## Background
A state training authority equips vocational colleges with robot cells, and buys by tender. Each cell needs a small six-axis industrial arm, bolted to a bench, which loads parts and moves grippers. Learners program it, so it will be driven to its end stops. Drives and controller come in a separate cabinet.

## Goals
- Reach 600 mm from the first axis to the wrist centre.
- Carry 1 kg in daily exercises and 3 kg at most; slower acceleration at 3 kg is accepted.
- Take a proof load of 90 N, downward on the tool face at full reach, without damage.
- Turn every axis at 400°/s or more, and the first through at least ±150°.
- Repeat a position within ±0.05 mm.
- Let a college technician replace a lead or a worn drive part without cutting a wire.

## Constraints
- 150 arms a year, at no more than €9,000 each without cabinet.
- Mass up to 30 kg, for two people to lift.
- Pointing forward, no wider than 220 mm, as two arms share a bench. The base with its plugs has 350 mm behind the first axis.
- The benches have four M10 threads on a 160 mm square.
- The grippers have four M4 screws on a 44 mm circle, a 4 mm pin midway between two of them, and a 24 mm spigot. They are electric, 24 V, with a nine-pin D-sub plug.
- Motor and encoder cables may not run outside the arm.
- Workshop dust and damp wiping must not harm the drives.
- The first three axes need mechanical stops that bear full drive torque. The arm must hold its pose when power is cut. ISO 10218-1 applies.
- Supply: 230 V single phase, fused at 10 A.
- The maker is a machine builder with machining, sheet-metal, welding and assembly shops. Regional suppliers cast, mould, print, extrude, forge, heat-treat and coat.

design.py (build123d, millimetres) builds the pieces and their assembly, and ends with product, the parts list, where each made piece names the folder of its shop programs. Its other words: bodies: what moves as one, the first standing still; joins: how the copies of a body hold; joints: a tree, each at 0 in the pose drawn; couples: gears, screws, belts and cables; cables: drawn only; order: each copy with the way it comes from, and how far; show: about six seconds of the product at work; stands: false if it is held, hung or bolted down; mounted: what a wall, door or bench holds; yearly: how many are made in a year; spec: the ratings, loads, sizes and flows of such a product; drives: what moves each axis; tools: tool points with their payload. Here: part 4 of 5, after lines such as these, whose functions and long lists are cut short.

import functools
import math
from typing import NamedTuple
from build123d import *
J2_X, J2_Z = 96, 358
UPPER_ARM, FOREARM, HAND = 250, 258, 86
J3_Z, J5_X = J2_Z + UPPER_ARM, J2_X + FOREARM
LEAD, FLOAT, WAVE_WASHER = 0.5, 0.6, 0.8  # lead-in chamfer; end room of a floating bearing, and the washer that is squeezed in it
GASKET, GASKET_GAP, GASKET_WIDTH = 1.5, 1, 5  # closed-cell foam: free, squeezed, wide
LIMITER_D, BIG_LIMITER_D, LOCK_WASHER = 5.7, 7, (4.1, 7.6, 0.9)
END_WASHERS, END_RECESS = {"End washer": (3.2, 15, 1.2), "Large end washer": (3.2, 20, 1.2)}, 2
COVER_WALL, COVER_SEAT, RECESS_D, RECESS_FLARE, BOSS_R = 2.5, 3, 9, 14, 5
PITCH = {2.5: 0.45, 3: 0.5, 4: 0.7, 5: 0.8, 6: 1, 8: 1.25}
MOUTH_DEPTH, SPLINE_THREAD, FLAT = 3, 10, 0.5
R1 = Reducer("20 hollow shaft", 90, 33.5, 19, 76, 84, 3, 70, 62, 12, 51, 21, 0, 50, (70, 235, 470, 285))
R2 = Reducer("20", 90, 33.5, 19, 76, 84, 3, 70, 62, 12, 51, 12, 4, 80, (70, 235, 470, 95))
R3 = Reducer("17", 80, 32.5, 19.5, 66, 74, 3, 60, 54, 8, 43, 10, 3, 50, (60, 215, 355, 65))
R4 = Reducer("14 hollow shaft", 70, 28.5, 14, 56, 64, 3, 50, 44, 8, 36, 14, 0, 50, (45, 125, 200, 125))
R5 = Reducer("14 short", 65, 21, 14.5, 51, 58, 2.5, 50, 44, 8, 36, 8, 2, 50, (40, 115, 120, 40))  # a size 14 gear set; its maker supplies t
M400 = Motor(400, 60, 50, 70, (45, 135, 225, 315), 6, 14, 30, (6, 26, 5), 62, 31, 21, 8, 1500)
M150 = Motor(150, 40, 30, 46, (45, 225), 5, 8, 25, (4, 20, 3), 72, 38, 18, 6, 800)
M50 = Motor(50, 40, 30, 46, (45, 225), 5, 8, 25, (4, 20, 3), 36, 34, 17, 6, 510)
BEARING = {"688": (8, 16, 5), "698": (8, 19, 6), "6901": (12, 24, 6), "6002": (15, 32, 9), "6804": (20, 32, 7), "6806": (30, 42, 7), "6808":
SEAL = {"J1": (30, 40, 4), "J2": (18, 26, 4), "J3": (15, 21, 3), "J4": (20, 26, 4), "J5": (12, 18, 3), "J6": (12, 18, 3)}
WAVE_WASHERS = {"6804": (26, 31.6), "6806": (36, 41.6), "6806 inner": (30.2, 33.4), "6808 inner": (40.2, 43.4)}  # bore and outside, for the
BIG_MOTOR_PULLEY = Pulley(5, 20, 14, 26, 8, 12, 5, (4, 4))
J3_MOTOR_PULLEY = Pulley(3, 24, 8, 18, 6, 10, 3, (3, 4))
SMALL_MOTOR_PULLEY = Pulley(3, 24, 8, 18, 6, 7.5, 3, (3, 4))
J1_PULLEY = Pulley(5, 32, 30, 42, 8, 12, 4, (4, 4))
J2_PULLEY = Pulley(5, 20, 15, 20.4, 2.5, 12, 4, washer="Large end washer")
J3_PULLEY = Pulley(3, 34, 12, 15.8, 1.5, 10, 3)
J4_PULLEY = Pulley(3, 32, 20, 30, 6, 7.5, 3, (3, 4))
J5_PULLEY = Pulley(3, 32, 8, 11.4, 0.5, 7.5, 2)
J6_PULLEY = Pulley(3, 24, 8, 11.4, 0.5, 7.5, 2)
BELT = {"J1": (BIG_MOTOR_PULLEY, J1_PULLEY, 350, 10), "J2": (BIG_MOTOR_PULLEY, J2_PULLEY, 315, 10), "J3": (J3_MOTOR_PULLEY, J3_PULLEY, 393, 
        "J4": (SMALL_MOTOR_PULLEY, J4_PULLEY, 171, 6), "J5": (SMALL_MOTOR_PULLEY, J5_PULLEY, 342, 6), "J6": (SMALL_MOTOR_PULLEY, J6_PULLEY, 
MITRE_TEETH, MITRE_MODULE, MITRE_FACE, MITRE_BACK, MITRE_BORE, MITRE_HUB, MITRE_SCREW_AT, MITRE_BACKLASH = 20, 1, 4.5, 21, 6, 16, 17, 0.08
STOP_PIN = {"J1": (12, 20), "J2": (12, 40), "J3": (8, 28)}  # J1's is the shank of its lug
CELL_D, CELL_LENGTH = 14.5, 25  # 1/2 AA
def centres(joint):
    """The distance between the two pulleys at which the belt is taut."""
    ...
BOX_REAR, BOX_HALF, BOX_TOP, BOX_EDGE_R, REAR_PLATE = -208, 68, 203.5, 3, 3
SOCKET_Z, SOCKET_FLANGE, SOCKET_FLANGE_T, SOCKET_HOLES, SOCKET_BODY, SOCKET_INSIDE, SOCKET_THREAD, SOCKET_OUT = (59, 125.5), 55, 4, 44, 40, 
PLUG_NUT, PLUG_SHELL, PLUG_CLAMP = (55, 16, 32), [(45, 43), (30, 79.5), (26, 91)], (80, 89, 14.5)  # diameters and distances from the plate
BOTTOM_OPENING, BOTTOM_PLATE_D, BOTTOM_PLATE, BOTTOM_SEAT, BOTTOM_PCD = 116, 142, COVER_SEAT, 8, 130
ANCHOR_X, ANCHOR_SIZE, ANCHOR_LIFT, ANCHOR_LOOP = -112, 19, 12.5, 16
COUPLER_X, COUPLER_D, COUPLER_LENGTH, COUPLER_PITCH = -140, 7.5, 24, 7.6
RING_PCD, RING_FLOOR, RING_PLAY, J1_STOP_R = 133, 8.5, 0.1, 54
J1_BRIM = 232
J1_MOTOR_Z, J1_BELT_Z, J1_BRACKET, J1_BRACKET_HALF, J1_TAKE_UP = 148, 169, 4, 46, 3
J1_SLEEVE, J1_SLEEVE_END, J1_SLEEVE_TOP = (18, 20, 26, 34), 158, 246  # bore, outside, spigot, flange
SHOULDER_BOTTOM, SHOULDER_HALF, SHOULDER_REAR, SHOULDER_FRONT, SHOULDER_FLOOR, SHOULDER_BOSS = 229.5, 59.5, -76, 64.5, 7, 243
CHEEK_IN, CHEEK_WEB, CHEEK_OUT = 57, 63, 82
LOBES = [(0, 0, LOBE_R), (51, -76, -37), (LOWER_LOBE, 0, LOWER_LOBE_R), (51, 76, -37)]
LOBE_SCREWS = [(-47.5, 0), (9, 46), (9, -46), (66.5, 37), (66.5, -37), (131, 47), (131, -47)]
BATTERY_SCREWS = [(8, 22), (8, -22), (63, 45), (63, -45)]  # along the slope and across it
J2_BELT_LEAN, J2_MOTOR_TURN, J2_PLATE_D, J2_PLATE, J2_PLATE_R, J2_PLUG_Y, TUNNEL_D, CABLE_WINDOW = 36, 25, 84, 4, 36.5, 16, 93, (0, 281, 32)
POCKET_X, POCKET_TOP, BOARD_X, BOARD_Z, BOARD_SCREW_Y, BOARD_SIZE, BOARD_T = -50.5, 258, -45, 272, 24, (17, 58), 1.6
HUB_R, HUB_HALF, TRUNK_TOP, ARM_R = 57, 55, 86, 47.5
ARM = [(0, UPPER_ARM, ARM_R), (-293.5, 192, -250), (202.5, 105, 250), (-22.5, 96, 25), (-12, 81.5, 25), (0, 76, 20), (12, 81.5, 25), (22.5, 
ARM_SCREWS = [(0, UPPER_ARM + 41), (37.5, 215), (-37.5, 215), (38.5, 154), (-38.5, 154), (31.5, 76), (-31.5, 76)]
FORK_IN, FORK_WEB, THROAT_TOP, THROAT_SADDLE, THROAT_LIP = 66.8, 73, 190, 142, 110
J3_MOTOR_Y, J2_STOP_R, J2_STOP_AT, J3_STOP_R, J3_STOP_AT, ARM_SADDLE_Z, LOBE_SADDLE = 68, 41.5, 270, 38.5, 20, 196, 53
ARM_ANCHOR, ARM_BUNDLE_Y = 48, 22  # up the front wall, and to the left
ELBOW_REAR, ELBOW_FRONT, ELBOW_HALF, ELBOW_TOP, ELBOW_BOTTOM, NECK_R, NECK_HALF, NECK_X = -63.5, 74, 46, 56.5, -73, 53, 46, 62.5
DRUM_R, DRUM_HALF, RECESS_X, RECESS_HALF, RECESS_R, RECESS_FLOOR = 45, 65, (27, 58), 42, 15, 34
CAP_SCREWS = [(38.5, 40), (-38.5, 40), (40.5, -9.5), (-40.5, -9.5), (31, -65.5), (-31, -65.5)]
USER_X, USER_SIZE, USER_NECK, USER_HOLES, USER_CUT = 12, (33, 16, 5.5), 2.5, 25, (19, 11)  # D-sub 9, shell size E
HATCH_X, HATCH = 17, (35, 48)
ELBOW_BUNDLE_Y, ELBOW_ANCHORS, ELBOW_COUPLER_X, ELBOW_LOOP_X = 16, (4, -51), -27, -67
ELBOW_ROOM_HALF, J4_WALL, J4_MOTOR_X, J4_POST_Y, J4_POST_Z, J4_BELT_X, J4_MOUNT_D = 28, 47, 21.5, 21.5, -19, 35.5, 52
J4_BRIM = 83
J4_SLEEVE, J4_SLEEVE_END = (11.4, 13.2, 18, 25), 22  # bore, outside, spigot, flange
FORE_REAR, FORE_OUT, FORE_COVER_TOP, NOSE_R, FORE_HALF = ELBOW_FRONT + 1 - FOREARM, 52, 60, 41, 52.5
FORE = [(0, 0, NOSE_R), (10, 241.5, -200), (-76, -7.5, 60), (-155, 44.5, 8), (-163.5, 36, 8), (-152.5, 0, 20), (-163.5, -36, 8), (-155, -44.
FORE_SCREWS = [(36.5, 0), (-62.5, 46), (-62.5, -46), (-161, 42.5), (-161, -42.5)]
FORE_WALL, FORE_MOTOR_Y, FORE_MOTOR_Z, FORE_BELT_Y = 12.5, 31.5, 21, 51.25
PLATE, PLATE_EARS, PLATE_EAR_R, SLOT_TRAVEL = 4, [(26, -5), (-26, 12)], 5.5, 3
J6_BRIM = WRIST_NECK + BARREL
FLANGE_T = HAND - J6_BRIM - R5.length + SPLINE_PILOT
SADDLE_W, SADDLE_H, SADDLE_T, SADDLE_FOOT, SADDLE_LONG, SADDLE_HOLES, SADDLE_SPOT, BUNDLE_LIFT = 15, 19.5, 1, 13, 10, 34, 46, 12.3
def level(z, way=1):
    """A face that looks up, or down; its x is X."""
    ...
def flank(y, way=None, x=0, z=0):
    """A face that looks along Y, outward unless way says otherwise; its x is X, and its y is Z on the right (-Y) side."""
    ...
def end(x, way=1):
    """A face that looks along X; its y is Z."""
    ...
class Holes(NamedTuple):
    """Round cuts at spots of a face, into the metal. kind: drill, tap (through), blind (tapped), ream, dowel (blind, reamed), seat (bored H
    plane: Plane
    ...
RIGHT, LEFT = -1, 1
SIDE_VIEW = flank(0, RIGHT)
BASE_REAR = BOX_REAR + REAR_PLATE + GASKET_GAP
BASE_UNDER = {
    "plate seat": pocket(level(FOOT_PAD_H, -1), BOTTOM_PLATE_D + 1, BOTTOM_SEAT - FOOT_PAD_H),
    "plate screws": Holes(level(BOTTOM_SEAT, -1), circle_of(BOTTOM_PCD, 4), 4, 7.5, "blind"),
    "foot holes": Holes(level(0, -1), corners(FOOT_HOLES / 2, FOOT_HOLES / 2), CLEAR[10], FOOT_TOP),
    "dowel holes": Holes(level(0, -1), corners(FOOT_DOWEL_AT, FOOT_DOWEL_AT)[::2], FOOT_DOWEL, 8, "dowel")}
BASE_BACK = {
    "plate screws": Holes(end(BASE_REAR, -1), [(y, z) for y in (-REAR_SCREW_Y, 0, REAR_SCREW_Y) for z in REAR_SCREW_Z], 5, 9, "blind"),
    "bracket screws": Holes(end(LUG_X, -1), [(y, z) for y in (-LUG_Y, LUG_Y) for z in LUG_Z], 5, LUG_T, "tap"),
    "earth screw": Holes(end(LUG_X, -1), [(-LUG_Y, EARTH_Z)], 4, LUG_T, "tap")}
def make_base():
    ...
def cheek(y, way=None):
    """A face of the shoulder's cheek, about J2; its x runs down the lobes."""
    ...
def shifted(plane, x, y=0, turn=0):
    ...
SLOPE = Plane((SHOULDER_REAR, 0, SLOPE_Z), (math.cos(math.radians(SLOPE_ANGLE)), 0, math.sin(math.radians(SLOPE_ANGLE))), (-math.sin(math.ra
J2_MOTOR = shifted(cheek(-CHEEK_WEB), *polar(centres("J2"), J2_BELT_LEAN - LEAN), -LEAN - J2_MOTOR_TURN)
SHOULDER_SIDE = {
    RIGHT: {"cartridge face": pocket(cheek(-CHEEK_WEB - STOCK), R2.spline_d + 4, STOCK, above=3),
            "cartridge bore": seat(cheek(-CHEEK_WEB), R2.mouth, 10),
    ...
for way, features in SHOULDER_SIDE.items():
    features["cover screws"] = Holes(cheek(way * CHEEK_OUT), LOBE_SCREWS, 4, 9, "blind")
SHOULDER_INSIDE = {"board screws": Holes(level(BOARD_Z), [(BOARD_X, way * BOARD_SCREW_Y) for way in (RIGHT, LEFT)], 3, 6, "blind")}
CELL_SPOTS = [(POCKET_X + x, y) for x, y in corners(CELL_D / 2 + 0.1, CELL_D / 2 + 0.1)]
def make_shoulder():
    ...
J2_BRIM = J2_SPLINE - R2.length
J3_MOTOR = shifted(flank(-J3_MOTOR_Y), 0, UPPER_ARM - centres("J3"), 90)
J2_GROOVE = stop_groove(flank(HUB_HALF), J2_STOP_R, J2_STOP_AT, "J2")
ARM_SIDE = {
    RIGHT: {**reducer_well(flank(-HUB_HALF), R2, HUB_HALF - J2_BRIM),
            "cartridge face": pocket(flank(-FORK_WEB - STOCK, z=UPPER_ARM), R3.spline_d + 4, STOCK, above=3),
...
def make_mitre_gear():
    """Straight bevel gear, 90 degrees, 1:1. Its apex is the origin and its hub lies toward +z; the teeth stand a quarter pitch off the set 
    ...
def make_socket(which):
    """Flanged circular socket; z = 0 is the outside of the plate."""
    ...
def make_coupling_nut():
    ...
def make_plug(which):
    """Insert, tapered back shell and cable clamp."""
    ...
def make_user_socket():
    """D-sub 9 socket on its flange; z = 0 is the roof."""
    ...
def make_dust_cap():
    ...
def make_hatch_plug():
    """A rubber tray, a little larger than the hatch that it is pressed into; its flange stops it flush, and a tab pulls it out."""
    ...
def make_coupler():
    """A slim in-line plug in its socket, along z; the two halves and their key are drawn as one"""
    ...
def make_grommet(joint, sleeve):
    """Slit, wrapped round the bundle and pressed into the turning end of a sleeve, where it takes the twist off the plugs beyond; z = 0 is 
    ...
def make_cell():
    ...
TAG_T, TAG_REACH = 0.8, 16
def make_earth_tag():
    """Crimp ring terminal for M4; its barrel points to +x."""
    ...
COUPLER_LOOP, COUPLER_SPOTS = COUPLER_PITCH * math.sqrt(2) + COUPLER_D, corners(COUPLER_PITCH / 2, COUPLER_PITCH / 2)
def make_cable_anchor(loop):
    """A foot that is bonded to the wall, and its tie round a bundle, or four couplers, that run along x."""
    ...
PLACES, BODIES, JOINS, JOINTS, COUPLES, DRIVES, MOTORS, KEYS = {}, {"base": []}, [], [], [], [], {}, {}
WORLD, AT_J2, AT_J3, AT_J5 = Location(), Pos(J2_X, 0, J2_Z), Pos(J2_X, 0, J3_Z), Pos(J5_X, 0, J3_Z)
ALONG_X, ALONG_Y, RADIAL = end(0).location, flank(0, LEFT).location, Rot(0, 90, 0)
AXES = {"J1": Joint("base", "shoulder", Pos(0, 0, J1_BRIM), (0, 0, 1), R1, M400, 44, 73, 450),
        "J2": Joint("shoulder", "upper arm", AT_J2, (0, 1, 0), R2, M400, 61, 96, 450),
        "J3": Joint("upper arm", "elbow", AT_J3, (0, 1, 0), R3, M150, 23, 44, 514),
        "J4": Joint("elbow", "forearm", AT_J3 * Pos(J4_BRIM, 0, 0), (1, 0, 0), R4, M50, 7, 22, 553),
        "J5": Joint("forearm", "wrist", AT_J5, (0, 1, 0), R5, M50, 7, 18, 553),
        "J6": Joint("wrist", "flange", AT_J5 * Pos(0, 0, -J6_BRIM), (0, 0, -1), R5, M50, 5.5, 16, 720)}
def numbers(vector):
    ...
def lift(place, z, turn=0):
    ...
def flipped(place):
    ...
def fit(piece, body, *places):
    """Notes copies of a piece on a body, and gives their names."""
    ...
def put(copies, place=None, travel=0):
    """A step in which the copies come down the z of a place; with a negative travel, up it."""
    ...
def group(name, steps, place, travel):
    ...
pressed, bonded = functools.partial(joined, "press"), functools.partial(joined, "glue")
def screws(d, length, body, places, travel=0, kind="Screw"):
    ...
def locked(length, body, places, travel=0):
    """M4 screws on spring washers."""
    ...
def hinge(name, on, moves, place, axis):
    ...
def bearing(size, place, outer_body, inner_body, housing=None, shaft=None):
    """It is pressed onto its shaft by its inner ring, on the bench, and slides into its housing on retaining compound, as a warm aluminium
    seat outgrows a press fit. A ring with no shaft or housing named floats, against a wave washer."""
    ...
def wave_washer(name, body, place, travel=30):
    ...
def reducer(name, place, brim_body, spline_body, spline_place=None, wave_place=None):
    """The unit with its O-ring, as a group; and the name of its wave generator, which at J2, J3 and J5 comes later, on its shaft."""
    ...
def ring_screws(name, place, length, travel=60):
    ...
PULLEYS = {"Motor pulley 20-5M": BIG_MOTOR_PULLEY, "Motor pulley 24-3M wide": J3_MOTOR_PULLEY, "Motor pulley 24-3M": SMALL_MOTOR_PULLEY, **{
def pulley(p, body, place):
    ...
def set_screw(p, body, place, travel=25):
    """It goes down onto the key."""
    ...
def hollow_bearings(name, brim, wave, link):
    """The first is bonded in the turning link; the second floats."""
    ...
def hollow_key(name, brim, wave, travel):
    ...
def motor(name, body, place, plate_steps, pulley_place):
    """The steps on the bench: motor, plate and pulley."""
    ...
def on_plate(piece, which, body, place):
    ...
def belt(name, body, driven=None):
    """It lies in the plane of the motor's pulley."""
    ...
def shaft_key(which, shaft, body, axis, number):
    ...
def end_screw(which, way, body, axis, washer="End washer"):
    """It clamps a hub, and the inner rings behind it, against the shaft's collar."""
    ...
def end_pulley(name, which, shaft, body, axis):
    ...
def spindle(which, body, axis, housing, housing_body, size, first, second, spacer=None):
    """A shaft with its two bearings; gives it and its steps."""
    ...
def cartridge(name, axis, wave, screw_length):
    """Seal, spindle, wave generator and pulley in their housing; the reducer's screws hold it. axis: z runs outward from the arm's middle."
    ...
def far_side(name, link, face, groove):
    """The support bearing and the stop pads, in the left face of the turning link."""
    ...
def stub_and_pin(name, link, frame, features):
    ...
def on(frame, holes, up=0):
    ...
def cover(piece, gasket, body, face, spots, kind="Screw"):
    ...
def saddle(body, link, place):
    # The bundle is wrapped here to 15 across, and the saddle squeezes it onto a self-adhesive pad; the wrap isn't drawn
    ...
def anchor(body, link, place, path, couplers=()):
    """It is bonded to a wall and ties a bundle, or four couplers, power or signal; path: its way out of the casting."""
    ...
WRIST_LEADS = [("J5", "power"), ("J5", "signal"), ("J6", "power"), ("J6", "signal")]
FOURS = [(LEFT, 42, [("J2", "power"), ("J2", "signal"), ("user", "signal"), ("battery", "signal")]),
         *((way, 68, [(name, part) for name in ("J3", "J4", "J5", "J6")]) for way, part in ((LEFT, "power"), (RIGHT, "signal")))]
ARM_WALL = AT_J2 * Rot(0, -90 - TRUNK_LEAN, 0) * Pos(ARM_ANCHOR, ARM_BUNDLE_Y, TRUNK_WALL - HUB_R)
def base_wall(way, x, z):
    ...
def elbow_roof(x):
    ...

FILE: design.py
def build_j1():
    base, ring_, shoulder = fit("Base", "base", WORLD), fit("J1 ring", "base", WORLD), fit("Shoulder", "shoulder", WORLD)
    brim = lift(level(J1_BRIM, -1).location, 0, 180)
    unit, wave = reducer("J1", brim, "shoulder", "base")
    block = fit("J1 stop block", "base", BLOCK_SEAT.location)
    pads = [BLOCK_SEAT.location * face.location * flank(-way * BLOCK_OFFSET, way, J1_STOP_R, J1_PAD[1] / 2).location for way, face in zip((RIGHT, LEFT), BLOCK_FACES)]
    ring_steps = [put(ring_), wave_washer("6806", "base", Pos(0, 0, RING_SEAT), 50), pressed(fit("J1 lip seal", "base", Pos(0, 0, RING_BOSS)), ring_, WORLD, -20),
                  bonded(block, ring_, WORLD, 30), bonded(fit("J1 stop pad", "base", *pads), block, WORLD, 20)]
    sleeve = fit("J1 cable sleeve", "shoulder", Pos(0, 0, J1_SLEEVE_TOP))
    shoulder_steps = [put(shoulder), pressed(sleeve, shoulder, WORLD, -30), pressed(fit("J1 stop lug", "shoulder", Pos(J1_STOP_R, 0, SHOULDER_BOTTOM)), shoulder, WORLD, -30),
                      *group("J1 reducer", unit + hollow_bearings("J1", brim, wave, shoulder), brim, 100), ring_screws("J1", brim, 25)]
    earth, wheel = lift(BASE_BACK["earth screw"].places()[0], 0, -35), lift(brim, J1_BRIM - J1_BELT_Z - J1_PULLEY.middle)
    steps = [put(base)]
    for way, z, leads in FOURS:
        out = [[0, -way * 20, 0], [BOX_REAR / 2 - 20, 0, 0]]
        steps += [*anchor("base", base, base_wall(way, ANCHOR_X, z), out), *anchor("base", base, base_wall(way, COUPLER_X, z), out, [part for _, part in leads])]
    steps += [put(fit("Earth tag", "base", earth), earth, 50), *locked(10, "base", [lift(earth, TAG_T)], 50),
              *group("ring", ring_steps, WORLD, 50), screws(5, 16, "base", RING_HOLES["ring screws"].places()), *group("shoulder", shoulder_steps, WORLD, 90),
              screws(3, 16, "base", [flipped(spot) for spot in RING_HOLES["reducer screws"].places(-RING_FLOOR)], RING_UNDER + 20),
              hollow_key("J1", brim, wave, -BOX_REAR), put(pulley(J1_PULLEY, "J1 input", wheel), wheel, J1_BELT_Z + 20), set_screw(J1_PULLEY, "J1 input", wheel, -BOX_REAR),
              pressed(fit("J1 grommet", "shoulder", Pos(0, 0, J1_SLEEVE_TOP)), sleeve, WORLD, 15)]
    seat_ = Pos(-centres("J1"), 0, J1_MOTOR_Z)
    place = lift(seat_, 0, 180)
    bracket = [put(fit("J1 bracket", "base", seat_), WORLD, 80), screws(4, 10, "base", [flipped(seat_ * Pos(x, y, -M400.flange)) for x, y in motor_holes(M400)], M400.length + 20),
               screws(5, 12, "base", on(seat_, BRACKET_TAPS["jack screws"], 12 - J1_BRACKET - J1_TAKE_UP), kind="Set screw")]
    bench = motor("J1", "base", place, bracket, lift(place, J1_BELT_Z - J1_MOTOR_Z - BIG_MOTOR_PULLEY.middle))
    return shoulder, [*steps, *group("J1 motor", bench, ALONG_X, -150), screws(5, 16, "base", on(seat_, BRACKET_HOLES), 60), belt("J1", "base")]


def battery():
    """Cells and board lift straight out through the window under the sloping cover; the board's pad keeps the cells in their pocket."""
    cells = [put(fit("Cell", "shoulder", Pos(x, y, SHOULDER_BOSS)), WORLD, 110) for x, y in sorted(CELL_SPOTS)]
    board = fit("Battery board", "shoulder", Pos(BOARD_X, 0, BOARD_Z))
    pad = bonded(fit("Cell pad", "shoulder", Pos(BOARD_X, 0, BOARD_Z - CELL_PAD[2])), board, WORLD, -20)
    return [*cells, *group("board", [put(board), pad], WORLD, 90), screws(3, 6, "shoulder", SHOULDER_INSIDE["board screws"].places(BOARD_T), 80)]


def belt_level(name):
    return PULLEY_AT[name] + BELT[name][1].middle


def build_j2(shoulder):
    arm, brim, axis = fit("Upper arm", "upper arm", AT_J2), AT_J2 * flank(-J2_BRIM).location, cheek(0, RIGHT).location
    unit, wave = reducer("J2", brim, "upper arm", "shoulder", lift(axis, J2_BRIM), lift(axis, J2_BRIM))
    left = [*anchor("upper arm", arm, ARM_WALL, [[-34, 0, 45], [0, CHEEK_OUT, 0]]), *far_side("J2", arm, HUB_HALF, J2_GROOVE)]
    place = J2_MOTOR.location
    bench = motor("J2", "shoulder", place, on_plate("J2 motor plate", "J2", "shoulder", place), lift(place, belt_level("J2") - CHEEK_WEB - BIG_MOTOR_PULLEY.middle))
    return arm, [*group("upper arm", [put(arm), *left, *group("J2 reducer", unit, brim, 80), ring_screws("J2", brim, 25)], WORLD, 150), *cartridge("J2", axis, wave, 20),
                 *stub_and_pin("J2", shoulder, WORLD, SHOULDER_SIDE[LEFT]), *group("J2 motor", bench, place, 160),
                 screws(4, 10, "shoulder", SHOULDER_SIDE[RIGHT]["motor plate screws"].places(J2_PLATE)), belt("J2", "shoulder")]


def build_j3(arm):
    elbow, axis = fit("Elbow housing", "elbow", AT_J3), AT_J3 * SIDE_VIEW.location
    brim = lift(axis, J3_BRIM)
    unit, wave = reducer("J3", brim, "elbow", "upper arm")
    out = [[0, -ELBOW_BUNDLE_Y, -25], [-90, 0, 0]]
    left = [*anchor("elbow", elbow, elbow_roof(ELBOW_ANCHORS[0]), out), *anchor("elbow", elbow, elbow_roof(ELBOW_COUPLER_X), out, [part for _, part in WRIST_LEADS]),
            *anchor("elbow", elbow, elbow_roof(ELBOW_ANCHORS[1]), out), *far_side("J3", elbow, DRUM_HALF, J3_GROOVE)]
    seat_ = AT_J2 * J3_MOTOR.location
    place = lift(seat_, 0, 180)
    bench = motor("J3", "upper arm", place, on_plate("Small motor plate", "small", "upper arm", seat_), lift(place, belt_level("J3") - J3_MOTOR_Y - J3_MOTOR_PULLEY.middle))
    return elbow, [*group("elbow", [put(elbow), *left, *group("J3 reducer", unit, brim, 60), ring_screws("J3", brim, 25)], WORLD, 150), *cartridge("J3", axis, wave, 20),
                   *stub_and_pin("J3", arm, AT_J2, ARM_SIDE[LEFT]), *group("J3 motor", bench, place, 170),
                   screws(4, 10, "upper arm", on(AT_J2, ARM_SIDE[RIGHT]["motor plate screws"], PLATE)), belt("J3", "upper arm")]


def gear_shaft(which, body, axis, housing, size, second, spacer):
    """A spindle with its mitre gear, which goes into its housing from the wrist centre."""
    shaft, steps = spindle(which, body, axis, housing, "wrist", size, GEAR_BEARING, second, spacer)
    return shaft, [*steps, put(fit("Mitre gear", body, axis), axis, -30), screws(3, 5, body, [axis * Pos(MITRE_BORE / 2 - FLAT + 5, 0, MITRE_SCREW_AT) * RADIAL], 15, "Set screw")]


def build_hand():
    """Wrist body, J6 housing with its gear shaft, reducer and tool flange."""
    axis = AT_J5 * level(0, -1).location
    brim, flange = lift(axis, J6_BRIM), lift(axis, HAND - FLANGE_T)
    unit, _ = reducer("J6", brim, "wrist", "flange", lift(brim, 0, 180 / R5.screws))
    housing = fit("J6 housing", "wrist", axis)
    shaft, bench = gear_shaft("J6", "J6 input", axis, housing, "688", BARREL_BEARING, "Long spacer")
    steps = [put(housing), *group("J6 shaft", bench, axis, -70), put(fit("Hub spacer", "J6 input", lift(axis, BARREL_BEARING + SMALL[2])), axis, 30), shaft_key("J6", shaft, "J6 input", axis, 0)]
    plugs = [screws(5, 6, "wrist", on(AT_J5, tapped), 20, "Button screw") for _, tapped in WRIST_PORTS]
    return [put(fit("Wrist body", "wrist", AT_J5)), *group("J6 housing", steps, axis, 50), screws(3, 16, "wrist", on(axis, HOUSING_HOLES["neck screws"])),
            *group("J6 reducer", unit, axis, 40), ring_screws("J6", brim, 20), *end_screw("J6", 1, "J6 input", axis), put(fit("Tool flange", "flange", flange), axis, 20),
            screws(3, 10, "flange", on(flange, FLANGE_HOLES["reducer screws"])), *plugs]


def build_wrist():
    """Everything that the forearm's fork carries."""
    right, left, cross = AT_J5 * SIDE_VIEW.location, AT_J5 * ALONG_Y, "J6 cross shaft"
    steps = group("hand", build_hand(), ALONG_X, 100)
    brim = flipped(lift(right, J5_BRIM))
    unit, wave = reducer("J5", brim, "forearm", "wrist", lift(brim, 0, WRIST_BOLT_TURN))
    trunnion, cap = fit("Wrist trunnion", "wrist", left), fit("Bearing cap", "forearm", left)
    shaft, bench = gear_shaft("J6 cross", cross, left, trunnion, "698", TRUNNION_BEARING, "Short spacer")
    hinge(cross, "wrist", cross, AT_J5, (0, 1, 0))
    COUPLES.append({"follows": cross, "drive": "J6 input", "ratio": -1, "between": ["Mitre gear-2", "Mitre gear-1"]})
    inner = [put(trunnion), *group(cross, [*bench, put(fit("Seal sleeve", cross, left), left, 20)], left, -60),
             pressed(fit("J6 lip seal", "wrist", flipped(lift(left, TRUNNION_WEB + SEAL["J6"][2]))), trunnion, left, 20), *end_pulley("J6", "J6 cross", shaft, cross, left)]
    steps += [*group("J5 reducer", unit, right, 60), *group("trunnion", inner, left, 60), screws(3, 40, "wrist", on(left, TRUNNION_HOLES), 80), wave_washer("6806 inner", "wrist", lift(left, JOURNAL_AT - FLOAT), 40),
              *group("bearing cap", [put(cap), put(bearing("6806", lift(left, JOURNAL_AT), "forearm", "wrist", cap), left, -30)], left, 50),
              screws(R5.ring_screw, 20, "forearm", on(left, BEARING_CAP_HOLES)), *cartridge("J5", right, wave, 25)]
    for way, name, driven in ((RIGHT, "J5", None), (LEFT, "J6", cross)):
        seat_ = AT_J5 * FORE_MOTOR[way].location
        place = lift(seat_, 0, 180)
        bench = motor(name, "forearm", place, on_plate("Small motor plate", "small", "forearm", seat_), lift(place, FORE_BELT_Y - FORE_MOTOR_Y - SMALL_MOTOR_PULLEY.middle))
        steps += [*group(f"{name} motor", bench, place, 120), screws(4, 10, "forearm", on(AT_J5, FORE_SIDE[way]["motor plate screws"], PLATE))]
    # The J6 belt crosses J5, so J6's motor also makes one turn for each turn of J5, which the controller adds; a couple can't say this
    return [*steps, belt("J5", "forearm"), belt("J6", "forearm", cross)]

def build_j4(elbow):
    forearm = fit("Forearm", "forearm", AT_J5)
    forward, rear = lift(AT_J3 * ALONG_X, 0, -90), AT_J3 * end(J4_WALL, -1).location
    brim = flipped(lift(forward, J4_BRIM))
    unit, wave = reducer("J4", brim, "forearm", "elbow")
    mouth = lift(forward, J4_BRIM + FORE_WALL)
    sleeve = fit("J4 cable sleeve", "forearm", mouth)
    fore = [put(forearm), pressed(sleeve, forearm, forward, -30), *group("J4 reducer", unit + hollow_bearings("J4", brim, wave, forearm), brim, 90), ring_screws("J4", brim, 20),
            pressed(fit("J4 grommet", "forearm", mouth), sleeve, forward, 15), *build_wrist()]
    mount = fit("J4 mount", "elbow", rear)
    mount_steps = [put(mount), wave_washer("6804", "elbow", flipped(lift(rear, MOUNT_HOLES["bearing seat"].depth - MOUNT_REACH))), pressed(fit("J4 lip seal", "elbow", flipped(lift(rear, MOUNT_BACK))), mount, rear, 40)]
    place, wheel = AT_J3 * shifted(end(J4_MOTOR_X), 0, -centres("J4"), 90).location, lift(forward, J4_BELT_X - J4_PULLEY.middle)
    bench = motor("J4", "elbow", place, on_plate("J4 motor plate", "J4", "elbow", place), lift(place, J4_BELT_X - J4_MOTOR_X - SMALL_MOTOR_PULLEY.middle))
    large = pulley(J4_PULLEY, "J4 input", wheel)
    hung = [put(large), put(belt("J4", "elbow")["put"], forward, 20), bonded(fit("Belt flange", "J4 input", lift(wheel, J4_PULLEY.length)), large, forward, 20)]
    roof = AT_J3 * Pos(USER_X, 0, ELBOW_ROOF)
    socket = fit("User socket", "elbow", roof)
    return [*group("forearm", fore, forward, 90), *group("J4 mount", mount_steps, rear, 140), screws(3, 20, "elbow", on(rear, MOUNT_HOLES["reducer screws"]), 140),
            hollow_key("J4", brim, wave, 80), *group("J4 pulley", hung, rear, 120), set_screw(J4_PULLEY, "J4 input", wheel, 80), *group("J4 motor", bench, rear, 130),
            screws(3, 10, "elbow", on(rear, MOUNT_HOLES["plate screws"], PLATE), 110),
            pressed(fit("Hatch plug", "elbow", AT_J3 * Pos(HATCH_X, 0, ELBOW_BOTTOM)), elbow, WORLD, -15), put(socket, WORLD, 30),
            screws(3, 6, "elbow", on(AT_J3, ELBOW_UP["socket screws"], USER_NECK)), pressed(fit("Dust cap", "elbow", roof), socket, WORLD, 20)]


def close_up():
    """Cells, saddles, connectors, gaskets and covers."""
    back = end(BASE_REAR, -1).location
    inside = lift(back, GASKET_GAP)
    sockets, stud = [inside * Pos(0, z, REAR_PLATE) for z in SOCKET_Z], lift(flipped(inside * STUD_HOLE.places()[0]), 0, 90)
    sheet = fit("Connector plate", "base", inside)
    panel = [put(sheet), pressed(fit("Limiter M5", "base", *BASE_BACK["plate screws"].places(GASKET_GAP)), sheet, back, 10), pressed(fit("Earth stud", "base", stud), sheet, back, 20),
             put(fit("Earth tag", "base", lift(stud, REAR_PLATE)), stud, 20), put(fit("Lock washer", "base", lift(stud, REAR_PLATE + TAG_T)), stud, 20),
             put(fit("Nut M4", "base", lift(stud, REAR_PLATE + TAG_T + LOCK_WASHER[2])), stud, 20), put(fit("Socket", "base", sockets[0]) + fit("Signal socket", "base", sockets[1]), back, 40),
             *locked(8, "base", [flipped(place * Pos(x, y, -REAR_PLATE)) for place in sockets for x, y in SOCKET_SCREWS])]
    steps = [*battery(), *saddle("shoulder", "Shoulder", shifted(cheek(CHEEK_WEB), LOBE_SADDLE, 0, 90).location), *saddle("upper arm", "Upper arm", AT_J2 * flank(FORK_WEB, z=ARM_SADDLE_Z).location),
             put(fit("Connector gasket", "base", back), back, 30), *group("connectors", panel, back, 40), screws(5, 12, "base", BASE_BACK["plate screws"].places(GASKET_GAP + REAR_PLATE)),
             *cover("Bottom plate", "Bottom gasket", "base", level(BOTTOM_SEAT, -1).location, BASE_UNDER["plate screws"].spots, "Button screw"),  # low heads, clear of the bench
             *cover("Battery cover", "Battery gasket", "shoulder", SLOPE.location, BATTERY_SCREWS),
             *cover("Elbow cap", "Elbow gasket", "elbow", AT_J3 * end(ELBOW_REAR, -1).location, CAP_SCREWS)]
    for way in (RIGHT, LEFT):
        steps += [*cover("Shoulder cover", "Shoulder gasket", "shoulder", cheek(way * CHEEK_OUT).location, LOBE_SCREWS),
                  *cover("Upper-arm cover", "Upper-arm gasket", "upper arm", lift(AT_J2 * flank(way * CHEEK_OUT).location, 0, 180 * (way == LEFT)), ARM_SCREWS),
                  *cover("Forearm cover", "Forearm gasket", "forearm", AT_J5 * flank(way * FORE_OUT).location, FORE_SCREWS)]
    # The plugs are those of the cabinet's two cables, which aren't drawn; each is pushed on and its nut then screwed home
    pairs = (("Plug", "Coupling nut"), ("Signal plug", "Signal coupling nut"))
    return steps + [put(fit(plug, "base", place) + fit(nut, "base", place), back, 40) for (plug, nut), place in zip(pairs, sockets)]


def build():
    shoulder, first = build_j1()
    arm, second = build_j2(shoulder)
    elbow, third = build_j3(arm)
    return first + second + third + build_j4(elbow) + close_up()


ORDER = build()


def copies(name, piece):
    return [place * piece for place in PLACES[name]]


# ================================================================ the harness
# A lead isn't a sheathed cable but loose fine-stranded cores in thin-wall ETFE, greased, in a PTFE wrap, so that each core slides and twists
# by itself. Six of AWG 24 (1.0 across) make 3.2; four of AWG 20 (1.4) and two of AWG 26 make 3.8; three screened pairs of AWG 28, or nine
# cores of AWG 26, 3.4. They fill 44 % of the J1 sleeve and 38 % of the J4 sleeve.
# The bundle crosses each joint along its axis and is tied on both sides, with the joint at mid-travel: J1 twists it 170 degrees each way over
# 290 mm, J2 113 over 160, J3 126 over 190 and J4 200 over 200. The outermost cores then need 0.7 mm more length at most, and are tied with 5 mm
# of slack, which isn't drawn
# Slim couplers part every lead of the bundle in the base, and the wrist's four again in the elbow. They pass the sleeves one by one, so each harness goes in
# and comes out finished, and the J1 and J4 belts are changed without cutting a wire.
LEAD_D, POWER_D, BATTERY_LEAD_D, CELL_LEAD_D, EARTH_D, LANE, BEND = 3.5, 4, 2, 1.2, 2.5, 3.75, 3.4  # BEND: radius over diameter
# Places in the bundle, in columns and rows
LANES = {("J2", "power"): (-1.5, 0), ("J2", "signal"): (-1, -1), ("battery", "signal"): (0, -1), ("J3", "power"): (1, -1), ("J3", "signal"): (1.5, 0), ("J4", "power"): (0.5, 2), ("J4", "signal"): (0, 1),
         ("user", "signal"): (-0.5, 2), ("J5", "power"): (-1, 1), ("J5", "signal"): (-0.5, 0), ("J6", "power"): (0.5, 0), ("J6", "signal"): (1, 1)}
ELBOW_LANES = {("J4", "power"): (0, 5.4), ("J4", "signal"): (5.4, 0), ("user", "signal"): (0, 0), **dict(zip(WRIST_LEADS, COUPLER_SPOTS))}  # in the elbow's ties: across, and down
SOCKET_BACK, TAIL_X = BASE_REAR - GASKET_GAP + SOCKET_INSIDE, -170
CHEEK_RUN, ARM_RUN = CHEEK_WEB + BUNDLE_LIFT, FORK_WEB + BUNDLE_LIFT


def in_tie(foot, along, spot=(0, 0)):
    """A point of the bundle that runs through an anchor."""
    return (foot * Pos(along, spot[0], ANCHOR_LIFT + spot[1])).position


# The bundle's middle line, from the top of the J1 sleeve into the elbow
TRUNK_LINE = [("shoulder", (0, 0, 258)), ("shoulder", (-2, CHEEK_RUN, 258.5)), ("shoulder", cheek(CHEEK_RUN).from_local_coords((90, 0, 0))), ("shoulder", (J2_X, CHEEK_RUN, J2_Z)),
              ("upper arm", (J2_X, ARM_BUNDLE_Y, J2_Z)), ("upper arm", in_tie(ARM_WALL, -19)), ("upper arm", in_tie(ARM_WALL, 20)), ("upper arm", (J2_X + 31, 62, J2_Z + 128)),
              ("upper arm", (J2_X, ARM_RUN, J2_Z + 178)), ("upper arm", (J2_X, ARM_RUN, J3_Z)), ("elbow", (J2_X, ELBOW_BUNDLE_Y, J3_Z)), ("elbow", (J2_X + 26, ELBOW_BUNDLE_Y, J3_Z + 18))]


def lane_at(lead):
    column, row = LANES[lead]
    return Vector(column * LANE, (row - 1 / 3) * LANE * math.sin(math.pi / 3))


def in_lane(line, lead):
    """The line, moved sideways to a lead's place in the bundle; it starts upward from the J1 sleeve."""
    side, before, moved = lane_at(lead), Vector(0, 0, 1), []
    for (body, point), following in zip(line, [*line[1:], None]):
        after = (Vector(following[1]) - Vector(point)).normalized() if following else before
        mitre = side - before * (side.dot(before + after) / before.dot(before + after))
        moved.append((body, Vector(point) + mitre))
        side, before = mitre - after * mitre.dot(after), after
    return moved


def cable(d, finish, line):
    """Straight runs with a bend at each corner."""
    points = [Vector(point) for _, point in line]
    runs = [b - a for a, b in zip(points, points[1:])]
    through = [[line[0][0], numbers(points[0]), numbers(runs[0].normalized())]]
    for k, (a, b) in enumerate(zip(runs, runs[1:]), 1):
        reach = min(BEND * d * math.tan(math.radians(a.get_angle(b)) / 2) + 1, a.length * (0.95 if k == 1 else 0.49), b.length * (0.95 if k == len(runs) - 1 else 0.49))
        through += [[line[k][0], numbers(points[k] + run.normalized() * way * reach), numbers(run.normalized())] for run, way in ((a, -1), (b, 1))]
    return {"d": d, "finish": finish, "through": [*through, [line[-1][0], numbers(points[-1]), numbers(runs[-1].normalized())]]}


def to_plug(name, part, *steps):
    """The last corners of a lead, given from its plug in the motor's own directions; it ends on the plug's face."""
    body, middle = AXES[name].parent if name != "J6" else "forearm", plug_at(AXES[name].motor, part)
    mouth = Vector(steps[-1]).normalized() * (PLUG_SIZE / 2 - 0.5)
    return [(body, (MOTORS[name] * Pos(middle + Vector(step))).position) for step in (*steps, mouth)]


def wire(lead, line):
    d = BATTERY_LEAD_D if lead[0] == "battery" else POWER_D if lead in (("J1", "power"), ("J2", "power")) else LEAD_D
    return cable(d, "orange rubber" if lead[1] == "power" else "dark green rubber", line)


def from_socket(part, y, z):
    """The first run of a lead, from its contacts."""
    return [("base", (x, y, SOCKET_Z[part == "signal"] + z)) for x in (SOCKET_BACK, TAIL_X)]


def in_elbow(lead):
    """From the J3 axis forward, up, and back into the first tie."""
    across, down = ELBOW_LANES[lead]
    turn = in_tie(elbow_roof(ELBOW_ANCHORS[0]), 23 - down, (across, down))
    return [("elbow", turn - Vector(0, 0, 24)), ("elbow", turn)]


def branch(lead, trunk):
    """So many of the bundle's corners as a lead follows, and its way from there."""
    name, part = lead
    power = part == "power"
    if name == "J2":
        return [trunk[0], *to_plug(name, part, *(((-5, 28, -22), (0, -2, -24)) if power else ((-5, 22, 22), (0, 0, 20))))]
    if name == "battery":
        board = Vector(BOARD_X, 0, BOARD_Z + BOARD_T + BOARD_PLUG_TOP)
        return [trunk[0], *(("shoulder", point) for point in ((-27, -15, 267), board + Vector(9, -18, 8), board + Vector(*BOARD_OUT, 8), board + Vector(BOARD_OUT)))]
    if name == "J3":
        tail = to_plug(name, part, (0, 0, -24 if power else 26))
        return [*trunk[:6], ("upper arm", (trunk[6][1].X, trunk[6][1].Y, tail[0][1].Z)), *tail]
    line, first = [*trunk[:-1], *in_elbow(lead)], elbow_roof(ELBOW_ANCHORS[0])
    if lead in WRIST_LEADS:
        return [*line, ("elbow", in_tie(elbow_roof(ELBOW_COUPLER_X), COUPLER_LENGTH / 2, ELBOW_LANES[lead]))]
    line.append(("elbow", in_tie(first, -15, ELBOW_LANES[lead])))
    if name == "user":
        return [*line, *(("elbow", (J2_X + x, y, J3_Z + z)) for x, y, z in ((-13, -12, 20), (USER_X, 0, 14), (USER_X, 0, ELBOW_ROOF - 10)))]
    tail = to_plug(name, part, (0, 22, 0))
    return [*line, ("elbow", (J2_X + (-9 if power else -18), -22, J3_Z + (12 if power else 28))), *tail]


def wrist_line(lead):
    """From its coupler through the second tie, round to the J4 axis, and along that into the forearm."""
    name, part = lead
    across, down = ELBOW_LANES[lead]
    y, z = (math.copysign(LEAD_D / 2, side) for side in (-across, down))
    turn = in_tie(elbow_roof(ELBOW_LOOP_X), z, (across, down))
    tail = to_plug(name, part, (0 if part == "power" else 3, FORE_MOTOR_Z - LEAD_D / 2, 0))
    return [("elbow", in_tie(elbow_roof(ELBOW_COUPLER_X), -COUPLER_LENGTH / 2, (across, down))), ("elbow", turn), ("elbow", (turn.X, y, J3_Z + z)),
            *([] if part == "power" else [("forearm", (tail[0][1].X, y, J3_Z + z))]), *tail]


def harness():
    board = Vector(BOARD_X, 0, BOARD_Z + BOARD_T + BOARD_PLUG_TOP)
    cables = [wire(("J1", "power"), [*from_socket("power", -14, 6), *to_plug("J1", "power", (0, 0, -24))]),
              wire(("J1", "signal"), [*from_socket("signal", 14, -5), *to_plug("J1", "signal", (0, -22, 26), (0, -22, 0))])]
    for way, z, leads in FOURS:
        for lead, spot in zip(leads, COUPLER_SPOTS):
            lane, foot = lane_at(lead), base_wall(way, COUPLER_X, z)
            rear, front, clear = (in_tie(foot, along, spot) for along in (-COUPLER_LENGTH / 2, COUPLER_LENGTH / 2, ANCHOR_X - COUPLER_X + 14))
            rise = [("base", point) for point in (front, clear, clear + Vector(58, -way * 15), (lane.X, lane.Y, front.Z))]
            cables += [wire(lead, [*from_socket(lead[1], lane.X, lane.Y), ("base", (TAIL_X, rear.Y, rear.Z)), ("base", rear)]), wire(lead, [*rise, *branch(lead, in_lane(TRUNK_LINE, lead))])]
    cables += [wire(lead, wrist_line(lead)) for lead in WRIST_LEADS]
    for (x, y), (u, v) in zip(CELL_SPOTS, BOARD_PLUGS):
        way, top, behind = math.copysign(1, y), SHOULDER_BOSS + CELL_LENGTH, POCKET_X - CELL_D / 2
        start = [(behind, y, top)] if x < POCKET_X else [(x, y + way * CELL_D / 2, top - 4), (x - 6, way * (CELL_D + 2), top - 4), (behind, way * (CELL_D + 1.5), top - 4)]
        cables.append(cable(CELL_LEAD_D, "red rubber", [("shoulder", point) for point in (*start, (behind, v, board.Z + 4), board + Vector(u, v, 4), board + Vector(u, v))]))
    lug, stud = ([("base", (tag * Pos(TAG_REACH + on_, 0, 2)).position) for on_ in (run, 0)] for tag, run in zip(PLACES["Earth tag"], (32, 12)))
    return [*cables, cable(EARTH_D, "yellow rubber", [("base", (SOCKET_BACK, lug[0][1].Y, lug[0][1].Z)), *lug]),
            cable(EARTH_D, "yellow rubber", [*(("base", point) for point in ((SOCKET_BACK, 16, SOCKET_Z[0]), (-180, 16, SOCKET_Z[0]), (-180, stud[0][1].Y, stud[0][1].Z))), *stud])]


if __name__ == "__main__":
    assembly = Compound(children=[
        *copies("Base", make_base()),  # Base
        *copies("J1 ring", make_j1_ring()),  # J1 ring
        *copies("Shoulder", make_shoulder()),  # Shoulder
        *copies("J1 cable sleeve", make_sleeve("J1")),  # J1 cable sleeve
        *copies("J1 stop lug", make_stop_lug()),  # J1 stop lug
        *copies("J1 stop block", make_stop_block()),  # J1 stop block
        *copies("J1 stop pad", make_pad(J1_PAD)),  # J1 stop pad
        *copies("Cable anchor", make_cable_anchor(ANCHOR_LOOP)),  # Cable anchor
        *copies("Coupler anchor", make_cable_anchor(COUPLER_LOOP)),  # Coupler anchor
        *copies("Power coupler", make_coupler()),  # Power coupler
        *copies("Signal coupler", make_coupler()),  # Signal coupler
        *copies("J1 grommet", make_grommet("J1", J1_SLEEVE)),  # J1 grommet
        *copies("J4 grommet", make_grommet("J4", J4_SLEEVE)),  # J4 grommet
        *copies("Earth tag", make_earth_tag()),  # Earth tag
        *copies("Earth stud", make_stud()),  # Earth stud
        *copies("J1 pulley", make_pulley(J1_PULLEY)),  # J1 pulley
        *copies("J1 bracket", make_j1_bracket()),  # J1 bracket
        *copies("Motor pulley 20-5M", make_pulley(BIG_MOTOR_PULLEY)),  # Motor pulley 20-5M
        *copies("Upper arm", make_upper_arm()),  # Upper arm
        *copies("J2 stop pad", make_stop_pad("J2", J2_GROOVE)),  # J2 stop pad
        *copies("J2 motor plate", make_motor_plate("J2")),  # J2 motor plate
        *copies("J2 cartridge", make_cartridge("J2")),  # J2 cartridge
        *copies("J2 shaft", make_shaft("J2")),  # J2 shaft
        *copies("J2 pulley", make_pulley(J2_PULLEY)),  # J2 pulley
        *copies("Cheek stub", make_cheek_stub()),  # Cheek stub
        *copies("Elbow housing", make_elbow()),  # Elbow housing
        *copies("J3 stop pad", make_stop_pad("J3", J3_GROOVE)),  # J3 stop pad
        *copies("Small motor plate", make_motor_plate("small")),  # Small motor plate
        *copies("Motor pulley 24-3M wide", make_pulley(J3_MOTOR_PULLEY)),  # Motor pulley 24-3M wide
        *copies("J3 cartridge", make_cartridge("J3")),  # J3 cartridge
        *copies("J3 shaft", make_shaft("J3")),  # J3 shaft
        *copies("J3 pulley", make_pulley(J3_PULLEY)),  # J3 pulley
        *copies("Forearm", make_forearm()),  # Forearm
        *copies("J4 cable sleeve", make_sleeve("J4")),  # J4 cable sleeve
        *copies("J6 housing", make_j6_housing()),  # J6 housing
        *copies("Long spacer", make_spacer("barrel")),  # Long spacer
        *copies("J6 shaft", make_shaft("J6")),  # J6 shaft
        *copies("Hub spacer", make_spacer("hub")),  # Hub spacer
        *copies("Wrist body", make_wrist_body()),  # Wrist body
        *copies("Tool flange", make_tool_flange()),  # Tool flange
        *copies("Wrist trunnion", make_trunnion()),  # Wrist trunnion
        *copies("Bearing cap", make_bearing_cap()),  # Bearing cap
        *copies("Short spacer", make_spacer("trunnion")),  # Short spacer
        *copies("J6 cross shaft", make_shaft("J6 cross")),  # J6 cross shaft
        *copies("Seal sleeve", make_seal_sleeve()),  # Seal sleeve
        *copies("J6 pulley", make_pulley(J6_PULLEY)),  # J6 pulley
        *copies("J5 cartridge", make_cartridge("J5")),  # J5 cartridge
        *copies("J5 shaft", make_shaft("J5")),  # J5 shaft
        *copies("J5 spacer", make_spacer("J5")),  # J5 spacer
        *copies("J5 pulley", make_pulley(J5_PULLEY)),  # J5 pulley
        *copies("Motor pulley 24-3M", make_pulley(SMALL_MOTOR_PULLEY)),  # Motor pulley 24-3M
        *copies("J4 mount", make_j4_mount()),  # J4 mount
        *copies("J4 motor plate", make_motor_plate("J4")),  # J4 motor plate
        *copies("User socket", make_user_socket()),  # User socket
        *copies("J4 pulley", make_pulley(J4_PULLEY)),  # J4 pulley
        *copies("Belt flange", make_belt_flange()),  # Belt flange
        *copies("Hatch plug", make_hatch_plug()),  # Hatch plug
        *copies("Dust cap", make_dust_cap()),  # Dust cap
        *copies("Connector plate", make_connector_plate()),  # Connector plate
        *copies("Connector gasket", make_connector_gasket()),  # Connector gasket
        *copies("Socket", make_socket("power")),  # Socket
        *copies("Signal socket", make_socket("signal")),  # Signal socket
        *copies("Cell", make_cell()),  # Cell
        *copies("Battery board", make_battery_board()),  # Battery board
        *copies("Cell pad", make_pad(CELL_PAD)),  # Cell pad
        *copies("Saddle pad", make_pad(SADDLE_PAD)),  # Saddle pad
        *copies("Cable saddle", make_cable_saddle()),  # Cable saddle
        *copies("Bottom plate", make_bottom_plate()),  # Bottom plate
        *copies("Bottom gasket", make_bottom_gasket()),  # Bottom gasket
        *copies("Battery cover", make_battery_cover()),  # Battery cover
        *copies("Battery gasket", make_battery_gasket()),  # Battery gasket
        *copies("Elbow cap", make_elbow_cap()),  # Elbow cap
        *copies("Elbow gasket", make_elbow_gasket()),  # Elbow gasket
        *copies("Shoulder cover", make_shoulder_cover()),  # Shoulder cover
        *copies("Shoulder gasket", make_side_gasket(LOBES, LOBE_SCREWS, LOBE_GATE)),  # Shoulder gasket
        *copies("Upper-arm cover", make_arm_cover()),  # Upper-arm cover
        *copies("Upper-arm gasket", make_side_gasket(ARM, ARM_SCREWS, ARM_GATE)),  # Upper-arm gasket
        *copies("Forearm cover", make_forearm_cover()),  # Forearm cover
        *copies("Forearm gasket", make_side_gasket(FORE, FORE_SCREWS, FORE_GATE)),  # Forearm gasket
        *copies("Plug", make_plug("power")),  # Plug
        *copies("Signal plug", make_plug("signal")),  # Signal plug
        *copies("Coupling nut", make_coupling_nut()),  # Coupling nut
        *copies("Signal coupling nut", make_coupling_nut()),  # Signal coupling nut
        *copies("Circular spline 14 hollow shaft", make_circular_spline(R4)),  # Circular spline 14 hollow shaft
        *copies("Circular spline 14 short", make_circular_spline(R5)),  # Circular spline 14 short
        *copies("Circular spline 17", make_circular_spline(R3)),  # Circular spline 17
        *copies("Circular spline 20", make_circular_spline(R2)),  # Circular spline 20
        *copies("Circular spline 20 hollow shaft", make_circular_spline(R1)),  # Circular spline 20 hollow shaft
        *copies("Flexspline 14 hollow shaft", make_flexspline(R4)),  # Flexspline 14 hollow shaft
        *copies("Flexspline 14 short", make_flexspline(R5)),  # Flexspline 14 short
        *copies("Flexspline 17", make_flexspline(R3)),  # Flexspline 17
        *copies("Flexspline 20", make_flexspline(R2)),  # Flexspline 20
        *copies("Flexspline 20 hollow shaft", make_flexspline(R1)),  # Flexspline 20 hollow shaft
        *copies("J1 belt", make_belt("J1")),  # J1 belt
        *copies("J2 belt", make_belt("J2")),  # J2 belt
        *copies("J3 belt", make_belt("J3")),  # J3 belt
        *copies("J4 belt", make_belt("J4")),  # J4 belt
        *copies("J5 belt", make_belt("J5")),  # J5 belt
        *copies("J6 belt", make_belt("J6")),  # J6 belt
        *copies("Mitre gear", make_mitre_gear()),  # Mitre gear
        *copies("Motor 150 W brake", make_motor_brake(M150)),  # Motor 150 W brake
        *copies("Motor 150 W encoder", make_motor_encoder(M150)),  # Motor 150 W encoder
        *copies("Motor 150 W rotor", make_motor_rotor(M150)),  # Motor 150 W rotor
        *copies("Motor 150 W stator", make_motor_stator(M150)),  # Motor 150 W stator
        *copies("Motor 400 W brake", make_motor_brake(M400)),  # Motor 400 W brake
        *copies("Motor 400 W encoder", make_motor_encoder(M400)),  # Motor 400 W encoder
        *copies("Motor 400 W rotor", make_motor_rotor(M400)),  # Motor 400 W rotor
        *copies("Motor 400 W stator", make_motor_stator(M400)),  # Motor 400 W stator
        *copies("Motor 50 W brake", make_motor_brake(M50)),  # Motor 50 W brake
        *copies("Motor 50 W encoder", make_motor_encoder(M50)),  # Motor 50 W encoder
        *copies("Motor 50 W rotor", make_motor_rotor(M50)),  # Motor 50 W rotor
        *copies("Motor 50 W stator", make_motor_stator(M50)),  # Motor 50 W stator
        *copies("Output bearing 14 hollow shaft", make_output_bearing(R4)),  # Output bearing 14 hollow shaft
        *copies("Output bearing 14 short", make_output_bearing(R5)),  # Output bearing 14 short
        *copies("Output bearing 17", make_output_bearing(R3)),  # Output bearing 17
        *copies("Output bearing 20", make_output_bearing(R2)),  # Output bearing 20
        *copies("Output bearing 20 hollow shaft", make_output_bearing(R1)),  # Output bearing 20 hollow shaft
        *copies("Wave generator 14 hollow shaft", make_wave_generator(R4)),  # Wave generator 14 hollow shaft
        *copies("Wave generator 14 short", make_wave_generator(R5)),  # Wave generator 14 short
        *copies("Wave generator 17", make_wave_generator(R3)),  # Wave generator 17
        *copies("Wave generator 20", make_wave_generator(R2)),  # Wave generator 20
        *copies("Wave generator 20 hollow shaft", make_wave_generator(R1)),  # Wave generator 20 hollow shaft
        *copies("Bearing 6002 inner ring", make_bearing_ring("6002", outer=False)),  # Bearing 6002 inner ring
        *copies("Bearing 6002 outer ring", make_bearing_ring("6002", outer=True)),  # Bearing 6002 outer ring
        *copies("Bearing 6804 inner ring", make_bearing_ring("6804", outer=False)),  # Bearing 6804 inner ring
        *copies("Bearing 6804 outer ring", make_bearing_ring("6804", outer=True)),  # Bearing 6804 outer ring
        *copies("Bearing 6806 inner ring", make_bearing_ring("6806", outer=False)),  # Bearing 6806 inner ring
        *copies("Bearing 6806 outer ring", make_bearing_ring("6806", outer=True)),  # Bearing 6806 outer ring
        *copies("Bearing 6808 inner ring", make_bearing_ring("6808", outer=False)),  # Bearing 6808 inner ring
        *copies("Bearing 6808 outer ring", make_bearing_ring("6808", outer=True)),  # Bearing 6808 outer ring
        *copies("Bearing 688 inner ring", make_bearing_ring("688", outer=False)),  # Bearing 688 inner ring
        *copies("Bearing 688 outer ring", make_bearing_ring("688", outer=True)),  # Bearing 688 outer ring
        *copies("Bearing 698 inner ring", make_bearing_ring("698", outer=False)),  # Bearing 698 inner ring
        *copies("Bearing 698 outer ring", make_bearing_ring("698", outer=True)),  # Bearing 698 outer ring
        *copies("Bearing 6901 inner ring", make_bearing_ring("6901", outer=False)),  # Bearing 6901 inner ring
        *copies("Bearing 6901 outer ring", make_bearing_ring("6901", outer=True)),  # Bearing 6901 outer ring
        *copies("J1 lip seal", make_lip_seal("J1")),  # J1 lip seal
        *copies("J2 lip seal", make_lip_seal("J2")),  # J2 lip seal
        *copies("J3 lip seal", make_lip_seal("J3")),  # J3 lip seal
        *copies("J4 lip seal", make_lip_seal("J4")),  # J4 lip seal
        *copies("J5 lip seal", make_lip_seal("J5")),  # J5 lip seal
        *copies("J6 lip seal", make_lip_seal("J6")),  # J6 lip seal
        *copies("Key 2x6", make_key(2, 6)),  # Key 2x6
        *copies("Key 3x8", make_key(3, 8)),  # Key 3x8
        *copies("Key 3x16", make_key(3, 16)),  # Key 3x16
        *copies("Key 4x10", make_key(4, 10)),  # Key 4x10
        *copies("Key 5x20", make_key(5, 20)),  # Key 5x20
        *copies("O-ring 51", make_o_ring(R5)),  # O-ring 51
        *copies("O-ring 56", make_o_ring(R4)),  # O-ring 56
        *copies("O-ring 66", make_o_ring(R3)),  # O-ring 66
        *copies("O-ring 76", make_o_ring(R1)),  # O-ring 76
        *copies("Stop pin 12", make_pull_dowel("J2")),  # Stop pin 12
        *copies("Stop pin 8", make_pull_dowel("J3")),  # Stop pin 8

        *copies("Wave washer 6804", make_wave_washer("6804")),  # Wave washer 6804
        *copies("Wave washer 6806", make_wave_washer("6806")),  # Wave washer 6806
        *copies("Wave washer 6806 inner", make_wave_washer("6806 inner")),  # Wave washer 6806 inner
        *copies("Wave washer 6808 inner", make_wave_washer("6808 inner")),  # Wave washer 6808 inner
        *copies("Button screw M3x8", make_button_screw(3, 8)),  # Button screw M3x8
        *copies("Button screw M4x10", make_button_screw(4, 10)),  # Button screw M4x10
        *copies("Button screw M5x6", make_button_screw(5, 6)),  # Button screw M5x6
        *copies("End washer", make_washer(END_WASHERS["End washer"])),  # End washer
        *copies("Large end washer", make_washer(END_WASHERS["Large end washer"])),  # Large end washer
        *copies("Limiter", make_limiter(4, LIMITER_D)),  # Limiter
        *copies("Limiter M5", make_limiter(5, BIG_LIMITER_D)),  # Limiter M5
        *copies("Lock washer", make_washer(LOCK_WASHER)),  # Lock washer
        *copies("Nut M4", make_nut()),  # Nut M4
        *copies("Screw M2.5x20", make_cap_screw(2.5, 20)),  # Screw M2.5x20
        *copies("Screw M2.5x25", make_cap_screw(2.5, 25)),  # Screw M2.5x25
        *copies("Screw M3x10", make_cap_screw(3, 10)),  # Screw M3x10
        *copies("Screw M3x16", make_cap_screw(3, 16)),  # Screw M3x16
        *copies("Screw M3x20", make_cap_screw(3, 20)),  # Screw M3x20
        *copies("Screw M3x25", make_cap_screw(3, 25)),  # Screw M3x25
        *copies("Screw M3x40", make_cap_screw(3, 40)),  # Screw M3x40
        *copies("Screw M3x6", make_cap_screw(3, 6)),  # Screw M3x6
        *copies("Screw M4x10", make_cap_screw(4, 10)),  # Screw M4x10
        *copies("Screw M4x8", make_cap_screw(4, 8)),  # Screw M4x8
        *copies("Screw M5x12", make_cap_screw(5, 12)),  # Screw M5x12
        *copies("Screw M5x16", make_cap_screw(5, 16)),  # Screw M5x16
        *copies("Set screw M3x4", make_set_screw(3, 4)),  # Set screw M3x4
        *copies("Set screw M3x5", make_set_screw(3, 5)),  # Set screw M3x5
        *copies("Set screw M4x4", make_set_screw(4, 4)),  # Set screw M4x4
        *copies("Set screw M5x12", make_set_screw(5, 12)),  # Set screw M5x12
    ])

PAINT, PLASTIC, CAST, BAR, SHEET = "#e4e4e1 paint", "#e4e4e1 plastic", "aluminium A356", "aluminium 6061-T6", "aluminium 5052-H32"
# The foundry heat-treats its castings to T6 before they are milled; no step says so
MADE = [(CAST, PAINT, ["Base", "Shoulder", "Upper arm", "Elbow housing", "Forearm"]),
        ("ABS", PLASTIC, ["Shoulder cover", "Upper-arm cover", "Forearm cover"]),
        ("PA12", PAINT, ["Elbow cap"]),
        (BAR, PAINT, ["Wrist body", "J6 housing"]),
        (BAR, "aluminium", ["J1 ring", "J2 cartridge", "J3 cartridge", "J5 cartridge", "J4 mount", "Bearing cap", *PULLEYS]),
        (SHEET, "aluminium", ["Belt flange"]),
        ("steel C45", "blackened steel", ["Cheek stub", "Wrist trunnion", "Hub spacer", "Long spacer", "Short spacer", "J5 spacer", "Seal sleeve", *(f"{which} shaft" for which in SHAFT)]),
        ("alloy steel 42CrMo4", "blackened steel", ["J1 stop lug", "J1 stop block"]),
        ("rubber", "yellow rubber", ["J1 stop pad", "J2 stop pad", "J3 stop pad"]),
        ("stainless steel 303", "stainless steel", ["Tool flange", "J1 cable sleeve", "J4 cable sleeve"]),
        ("mild steel S235", "zinc steel", ["J1 bracket", "J2 motor plate", "J4 motor plate", "Small motor plate"]),
        ("steel DC01", "zinc steel", ["Cable saddle"]),
        (SHEET, PAINT, ["Battery cover", "Connector plate", "Bottom plate"]),
        ("foam", "light grey foam", ["Shoulder gasket", "Upper-arm gasket", "Forearm gasket", "Elbow gasket", "Battery gasket", "Connector gasket", "Bottom gasket"]),
        ("foam", "black foam", ["Saddle pad", "Cell pad"]),
        ("FR4", "green plastic", ["Battery board"])]
PIECES = {name: {"folder": name.lower().replace(" ", "_").replace("-", "_"), "material": material, "finish": finish} for material, finish, names in MADE for name in names}


def bought(name, what, material, finish, grams=None, threads=()):
    PIECES[name] = {"bought": what, "material": material, "finish": finish, **({"grams": round(grams, 1)} if grams else {}), **({"threads": list(threads)} if threads else {})}


def thread(d, pitch, start, stop, male=False):
    return {"male": male, "d": d, "pitch": pitch, "from": numbers(start), "to": numbers(stop)}


def tapped(holes):
    return [thread(holes.d, PITCH[holes.d], a.position, b.position) for a, b in zip(holes.places(), holes.places(-holes.depth))]


# The rings of the J6 reducer that show are painted with the hand; the circular splines are bedded in liquid sealant, which isn't drawn
for unit in (R1, R2, R3, R4, R5):
    what = f"strain wave reducer, hat type with crossed-roller bearing, size {unit.size}, {unit.ratio}:1{'' if unit in HOLLOW else ', with Oldham hub'}"
    for part, grams in zip(("Flexspline", "Output bearing", "Circular spline", "Wave generator"), unit.grams):
        bought(f"{part} {unit.size}", what, "steel", PAINT if unit is R5 and part in ("Flexspline", "Output bearing") else "steel", grams, tapped(spline_holes(unit)) if part == "Circular spline" else ())
    PIECES[f"O-ring {unit.race}"] = {"bought": f"ORING {unit.race}x{O_RING}"}
for unit in (M400, M150, M50):
    what = f"AC servo motor 200 V {unit.watts} W, {unit.side} flange, keyed shaft, with 24 V spring brake and 17-bit multi-turn encoder"
    for part, share, material, finish in (("stator", 0.55, "steel", "black paint"), ("rotor", 0.15, "steel", "steel"), ("brake", 0.24, "steel", "dark grey paint"), ("encoder", 0.06, "PBT-GF30", "black plastic")):
        bought(f"Motor {unit.watts} W {part}", what, material, finish, share * unit.grams)
for size, (bore, outside, width) in BEARING.items():
    for part in ("outer", "inner"):
        bought(f"Bearing {size} {part} ring", f"ball bearing {size}-2RS, {bore} x {outside} x {width}", "steel", "steel")
for name, (small, _, length, width) in BELT.items():
    bought(f"{name} belt", f"timing belt HTD {length}-{small.pitch}M-{width}", "rubber", "black rubber")
for name, sizes in SEAL.items():
    bought(f"{name} lip seal", "shaft seal NBR {} x {} x {}".format(*sizes), "rubber", "black rubber")
for name, (width, length) in KEYS.items():
    bought(name, f"parallel key DIN 6885 A {width} x {width} x {length}", "steel", "steel")
for name, sizes in WAVE_WASHERS.items():
    bought(f"Wave washer {name}", "wave spring washer {} x {}".format(*sizes), "spring steel", "steel")
    PIECES[f"Wave washer {name}"]["flexible"] = True
# All screws but those of covers go in with thread locker, which no join names
for name in PLACES:
    kind, _, size = name.rpartition(" ")
    standard = {"Screw": "ISO4762", "Button screw": "ISO7380", "Set screw": "ISO4026", "Nut": "ISO4032"}.get(kind)
    if standard:
        PIECES[name] = {"bought": f"{standard} {size}", "finish": "blackened steel"}
for d, length in (STOP_PIN["J2"], STOP_PIN["J3"]):
    bought(f"Stop pin {d}", f"hardened dowel pin with extraction thread, ISO 8735 A {d} m6 x {length}", "steel", "steel")
for name, sizes in END_WASHERS.items():
    bought(name, "large washer {} x {} x {}".format(*sizes), "steel", "zinc steel")
for name, screw, d in (("Limiter", 4, LIMITER_D), ("Limiter M5", 5, BIG_LIMITER_D)):
    bought(name, f"split compression limiter for M{screw}, {COVER_SEAT + GASKET_GAP} long, for a {d} hole", "steel", "zinc steel")
for name, sleeve in (("J1", J1_SLEEVE), ("J4", J4_SLEEVE)):
    bought(f"{name} grommet", f"slit cable grommet for a bore of {sleeve[0]}", "rubber", "black rubber")
for name in ("Cable anchor", "Coupler anchor"):
    bought(name, f"bonded cable-tie anchor {ANCHOR_SIZE} x {ANCHOR_SIZE}, with a 4.8 tie", "PA6", "white plastic")
bought("Power coupler", "slim in-line plug and socket, 6 poles, 250 V 4 A (10 A for 3 s), key A", "PA6", "orange plastic", 4)
bought("Signal coupler", "slim in-line plug and socket, 9 poles, 30 V 1 A, screened, key B", "PA6", "black plastic", 4)
PIECES["Earth stud"] = {"bought": "STUD M4x10"}
bought("Lock washer", "spring lock washer DIN 127 B 4, drawn flat", "steel", "zinc steel")
bought("Earth tag", "crimp ring terminal DIN 46234 4-2.5", "copper", "tin")
bought("Mitre gear", f"hardened mitre gear, module {MITRE_MODULE}, {MITRE_TEETH} teeth, bore {MITRE_BORE}", "steel", "blackened steel", threads=[thread(3, 0.5, (MITRE_HUB / 2, 0, MITRE_SCREW_AT), (MITRE_BORE / 2, 0, MITRE_SCREW_AT))])
# The two pairs differ in their keys, their gender and their inserts: neither plug enters the other socket, and the live side has no bare pins.
for (socket, plug, nut), insert, genders in ((("Socket", "Plug", "Coupling nut"), "power, 37 contacts, 500 V 13 A, keys N", ("pins", "sleeves")),
                                             (("Signal socket", "Signal plug", "Signal coupling nut"), "signal, 55 contacts, 50 V 3 A, keys W", ("sleeves", "pins"))):
    bought(socket, f"circular flange socket M{SOCKET_THREAD} x 1.5, flange {SOCKET_FLANGE}, with {genders[0]}, {insert}", "aluminium", "grey metal", 110,
           [*tapped(Holes(level(SOCKET_FLANGE_T), SOCKET_SCREWS, 4, SOCKET_FLANGE_T)), thread(SOCKET_THREAD, 1.5, (0, 0, SOCKET_OUT), (0, 0, 12), True)])
    what = f"circular cable plug M{SOCKET_THREAD} x 1.5 with coupling nut and cable clamp, with {genders[1]}, {insert}"
    bought(plug, what, "aluminium", "stainless steel", 140)
    bought(nut, what, "aluminium", "grey metal", 30, [thread(SOCKET_THREAD, 1.5, (0, 0, PLUG_NUT[1]), (0, 0, SOCKET_OUT))])
bought("User socket", "D-sub 9 panel socket, 24 V 1 A", "steel", PAINT, 8)
